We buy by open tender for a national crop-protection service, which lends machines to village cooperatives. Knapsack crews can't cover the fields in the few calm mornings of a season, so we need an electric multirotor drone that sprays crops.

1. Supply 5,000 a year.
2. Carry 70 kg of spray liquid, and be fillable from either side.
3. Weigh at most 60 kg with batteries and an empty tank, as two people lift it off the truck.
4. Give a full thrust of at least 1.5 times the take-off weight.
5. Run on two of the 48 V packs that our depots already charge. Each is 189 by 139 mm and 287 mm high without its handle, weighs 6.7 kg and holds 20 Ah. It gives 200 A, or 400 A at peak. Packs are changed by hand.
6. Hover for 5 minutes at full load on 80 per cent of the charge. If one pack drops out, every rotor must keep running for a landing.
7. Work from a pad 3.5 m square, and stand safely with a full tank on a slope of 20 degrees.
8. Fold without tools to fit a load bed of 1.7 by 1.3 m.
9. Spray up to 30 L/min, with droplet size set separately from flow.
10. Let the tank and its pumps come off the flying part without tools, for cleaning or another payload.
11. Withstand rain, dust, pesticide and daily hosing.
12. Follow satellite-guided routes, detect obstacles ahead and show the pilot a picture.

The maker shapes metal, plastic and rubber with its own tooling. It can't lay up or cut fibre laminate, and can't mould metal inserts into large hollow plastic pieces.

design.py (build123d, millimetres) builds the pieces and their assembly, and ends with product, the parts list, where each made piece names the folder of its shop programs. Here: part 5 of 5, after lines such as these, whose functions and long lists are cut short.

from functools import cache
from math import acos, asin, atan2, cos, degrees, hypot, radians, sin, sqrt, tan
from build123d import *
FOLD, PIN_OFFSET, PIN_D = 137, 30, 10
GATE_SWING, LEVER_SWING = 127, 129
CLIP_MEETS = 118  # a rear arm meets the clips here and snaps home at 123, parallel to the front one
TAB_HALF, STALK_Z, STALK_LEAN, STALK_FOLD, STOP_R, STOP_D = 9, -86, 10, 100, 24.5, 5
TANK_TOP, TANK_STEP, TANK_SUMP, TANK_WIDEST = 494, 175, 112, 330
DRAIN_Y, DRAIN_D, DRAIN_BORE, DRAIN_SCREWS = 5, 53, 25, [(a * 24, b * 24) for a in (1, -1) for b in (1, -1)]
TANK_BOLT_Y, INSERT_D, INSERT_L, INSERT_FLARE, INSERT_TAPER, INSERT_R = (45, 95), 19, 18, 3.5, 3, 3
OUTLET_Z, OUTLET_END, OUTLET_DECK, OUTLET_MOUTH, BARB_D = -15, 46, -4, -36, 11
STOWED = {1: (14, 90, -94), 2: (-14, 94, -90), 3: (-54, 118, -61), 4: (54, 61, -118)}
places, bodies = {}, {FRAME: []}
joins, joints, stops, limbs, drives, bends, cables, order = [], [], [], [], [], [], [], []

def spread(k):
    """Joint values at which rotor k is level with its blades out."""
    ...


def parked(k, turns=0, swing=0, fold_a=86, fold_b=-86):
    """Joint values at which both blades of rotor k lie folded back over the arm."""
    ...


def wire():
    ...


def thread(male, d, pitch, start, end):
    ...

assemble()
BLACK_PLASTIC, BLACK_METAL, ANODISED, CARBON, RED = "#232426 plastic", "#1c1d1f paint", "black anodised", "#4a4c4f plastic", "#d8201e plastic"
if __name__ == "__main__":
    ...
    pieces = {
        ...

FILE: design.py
        "Check valve": {"bought": "in-line check valve with quick coupling, opens at 0.2 bar, 10 mm barbs, PP and FKM", "finish": BLACK_PLASTIC, "material": "PP", "grams": 18},
        "Payload connector": {"bought": "sealed in-line connector 60 V 15 A", "finish": BLACK_PLASTIC, "grams": 35},
        "Hose clamp": {"bought": "stepless low-profile hose clamp 13x7", "finish": "stainless steel", "material": "stainless steel 304", "grams": 2},
        "Hub fuse": {"bought": "in-line fuse 58 V 15 A, moulded on its lead", "finish": BLACK_PLASTIC, "grams": 1},
        "Atomiser fuse": {"bought": "in-line fuse 58 V 10 A, moulded on its lead", "finish": BLACK_PLASTIC, "grams": 2},
        "Tank insert": {"bought": "blind HDPE spin-weld plug with a knurled brass insert M5", "finish": "white plastic", "material": "HDPE", "grams": 6,
                        "threads": [thread(False, 5, 0.8, (0, 0, 1), (0, 0, 4 - INSERT_L))]},
        "Clinch nut": {"bought": "self-clinching nut M5", "finish": "stainless steel", "material": "stainless steel 304", "grams": 1, "threads": [thread(False, 5, 0.8, (0, 0, -2.2), (0, 0, 3))]},
        "Terminal nut": {"bought": "CLINCH M5", "finish": "zinc steel"},
        "Toggle latch": {"bought": "over-centre toggle latch clip with adjustable wire bail and safety catch, 2 kN", "finish": "stainless steel", "material": "stainless steel 304", "grams": 70},
        "Screw M3x8": {"bought": "ISO7380 M3x8", "finish": "stainless steel"},
        "Screw M3x10": {"bought": "ISO7380 M3x10", "finish": "stainless steel"},
        "Screw M3x16": {"bought": "ISO7380 M3x16", "finish": "stainless steel"},
        "Screw M4x8": {"bought": "ISO7380 M4x8", "finish": "stainless steel"},
        "Screw M4x10": {"bought": "ISO7380 M4x10", "finish": "stainless steel"},
        "Screw M4x14": {"bought": "ISO7380 M4x14", "finish": "stainless steel"},
        "Screw M5x8": {"bought": "ISO7380 M5x8", "finish": "stainless steel"},
        "Screw M5x14": {"bought": "ISO7380 M5x14", "finish": "stainless steel"},
        "Screw M5x16": {"bought": "ISO7380 M5x16", "finish": "stainless steel"},
        "Screw M8x25": {"bought": "ISO7380 M8x25", "finish": "stainless steel"},
        "Screw M2x6": {"bought": "ISO4762 M2x6", "finish": "stainless steel"},
        "Screw M4x45": {"bought": "ISO4762 M4x45", "finish": "stainless steel"},
        "Screw M4x70": {"bought": "ISO4762 M4x70", "finish": "stainless steel"},
        "Screw M5x20": {"bought": "ISO4762 M5x20", "finish": "stainless steel"},
        "Screw M5x40": {"bought": "ISO4762 M5x40", "finish": "stainless steel"},
        "Screw M5x45": {"bought": "ISO4762 M5x45", "finish": "stainless steel"},
        "Screw M5x70": {"bought": "ISO4762 M5x70", "finish": "stainless steel"},
        "Screw M6x40": {"bought": "ISO4762 M6x40", "finish": "stainless steel"},
        "Screw M6x45": {"bought": "ISO4762 M6x45", "finish": "stainless steel"},
        "Screw M6x70": {"bought": "ISO4762 M6x70", "finish": "stainless steel"},
        "Tapping screw 2.2x6.5": {"bought": "TAPPING 2.2x6.5", "finish": "stainless steel"},
        "Tapping screw 2.9x9.5": {"bought": "TAPPING 2.9x9.5", "finish": "stainless steel"},
        "Tapping screw 2.9x13": {"bought": "TAPPING 2.9x13", "finish": "stainless steel"},
        "Tapping screw 4.2x9.5": {"bought": "TAPPING 4.2x9.5", "finish": "stainless steel"},
        "Tapping screw 4.2x13": {"bought": "TAPPING 4.2x13", "finish": "stainless steel"},
        "Beam screw M5x14": {"bought": "ISO7380 M5x14", "finish": "zinc steel", "material": "bolt steel 23MnB4"},
        "Hanger screw M5x40": {"bought": "ISO7380 M5x40", "finish": "stainless steel"},
        "Washer M6": {"bought": "ISO7089 M6", "finish": "stainless steel"},
        "Washer M8": {"bought": "ISO7089 M8", "finish": "stainless steel"},
        "Lock nut M4": {"bought": "ISO10511 M4", "finish": "stainless steel"},
        "Lock nut M5": {"bought": "ISO7040 M5", "finish": "stainless steel"},
        "Lock nut M6": {"bought": "ISO7040 M6", "finish": "stainless steel"},
        "Lock nut M8": {"bought": "ISO7040 M8", "finish": "stainless steel"},
    }
    wire()
    rotors, rear = (1, 2, 3, 4), (3, 4)
    product = {
        "name": "Crop-spraying quadcopter",
        "yearly": 5000,
        # The beam screws are class 10.9; screws in tapped holes have a locking patch, and the boards a conformal coat
        "pieces": pieces, "bodies": bodies, "joins": joins, "joints": joints, "stops": stops, "limbs": limbs, "bends": bends, "drives": drives,
        # 48 V, 340 A in hover: both packs feed one bus, whose sockets are tied by a pair of 16 mm2 leads; one pack alone bears a landing.
        # Each socket feeds its two nearest controllers by 16 mm2 pairs, 85 A in hover and 200 A peak, from screwed lugs to the arm's plug.
        # Each controller feeds its motor by three 16 mm2 phase leads on screwed lugs: 149 A in hover, limited to 260 A, tripping at 300.
        # The plugs of arms 3 and 4 also feed an atomiser, 48 V 7 A and CAN, through a 10 A fuse.
        # 48 V 8 A from both sockets, each through a 15 A fuse, to the hood hub: 7 A on through the payload connector and spray hub to both pumps, and 5 V to the float sensor.
        # On the spray hub the supply has a four-way Micro-Fit, each pump a four-way Nano-Fit behind a 5 A fuse, and the float a three-way Nano-Fit
        # 12 V 1 A from each of the hood hub's two converters, by a cable of its own, to the flight computer, which runs on either and has six antenna leads.
        # 48 V 0.3 A through a 1 A fuse in the hood hub and by way of the computer to the sensor module, which sends CAN and USB video back.
        # On the computer each feed has a six-way Nano-Fit and the sensor module a six-way DF11
        # CAN: hood hub to each controller, both packs' data contacts and the spray hub. The packs' own switches cut all drives.
        # The hoses in the arms have a wire spiral, which keeps them open at the fold
        "cables": cables,
        "order": order,
        # The dowel holes are finish-reamed through side beam and crossbeam once these are screwed together.
        "tolerances": {"together": [["Side beam", "Crossbeam"]]},
        "tools": [{"on": "Tank-1", "at": [0, 0, 300], "payload_kg": 70}],
        "carries": [{"on": ["Tank-1"], "newtons": 690}],
        "balances": True,
        "show": [
            {"move": {joint: value for k in rotors for joint, value in spread(k).items()}, "seconds": 1},
            {"move": {**{f"rotor {k}": parked(k, 4)[f"rotor {k}"] for k in rotors}, **{f"disc {k}": 3600 for k in rear}, "left pump": 1800, "right pump": 1800},
             "seconds": 3, "steady": True},
            {"move": {**{joint: value for k in rotors for joint, value in parked(k, 4, *STOWED[k]).items()}, **{f"safety {k}": 5 for k in rotors}, **{f"stalk {k}": STALK_FOLD for k in rear}}, "seconds": 0.7},
            {"move": {f"lever {k}": LEVER_SWING for k in rotors}, "seconds": 0.3},
            {"move": {**{f"gate {k}": GATE_SWING for k in rotors}, **{f"stalk {k}": 0 for k in rear}}, "seconds": 0.5},
            {"move": {"fold 1": FOLD, "fold 2": FOLD}, "seconds": 0.8},
            {"move": {f"fold {k}": CLIP_MEETS for k in rear}, "seconds": 0.8}],
        "spec": {"grams": 54000, "volts": 48, "watts": 18800,
                 "loads": [{"on": "Motor base-1", "newtons": 560, "way": [0, 0, 1]}],
                 "flows": [{"of": "water", "bar": 0.04, "in": [0, DRAIN_Y, TANK_SUMP + 20], "out": [OUTLET_END - 2, DRAIN_Y, TANK_SUMP + OUTLET_Z], "bore": 7}]},
    }
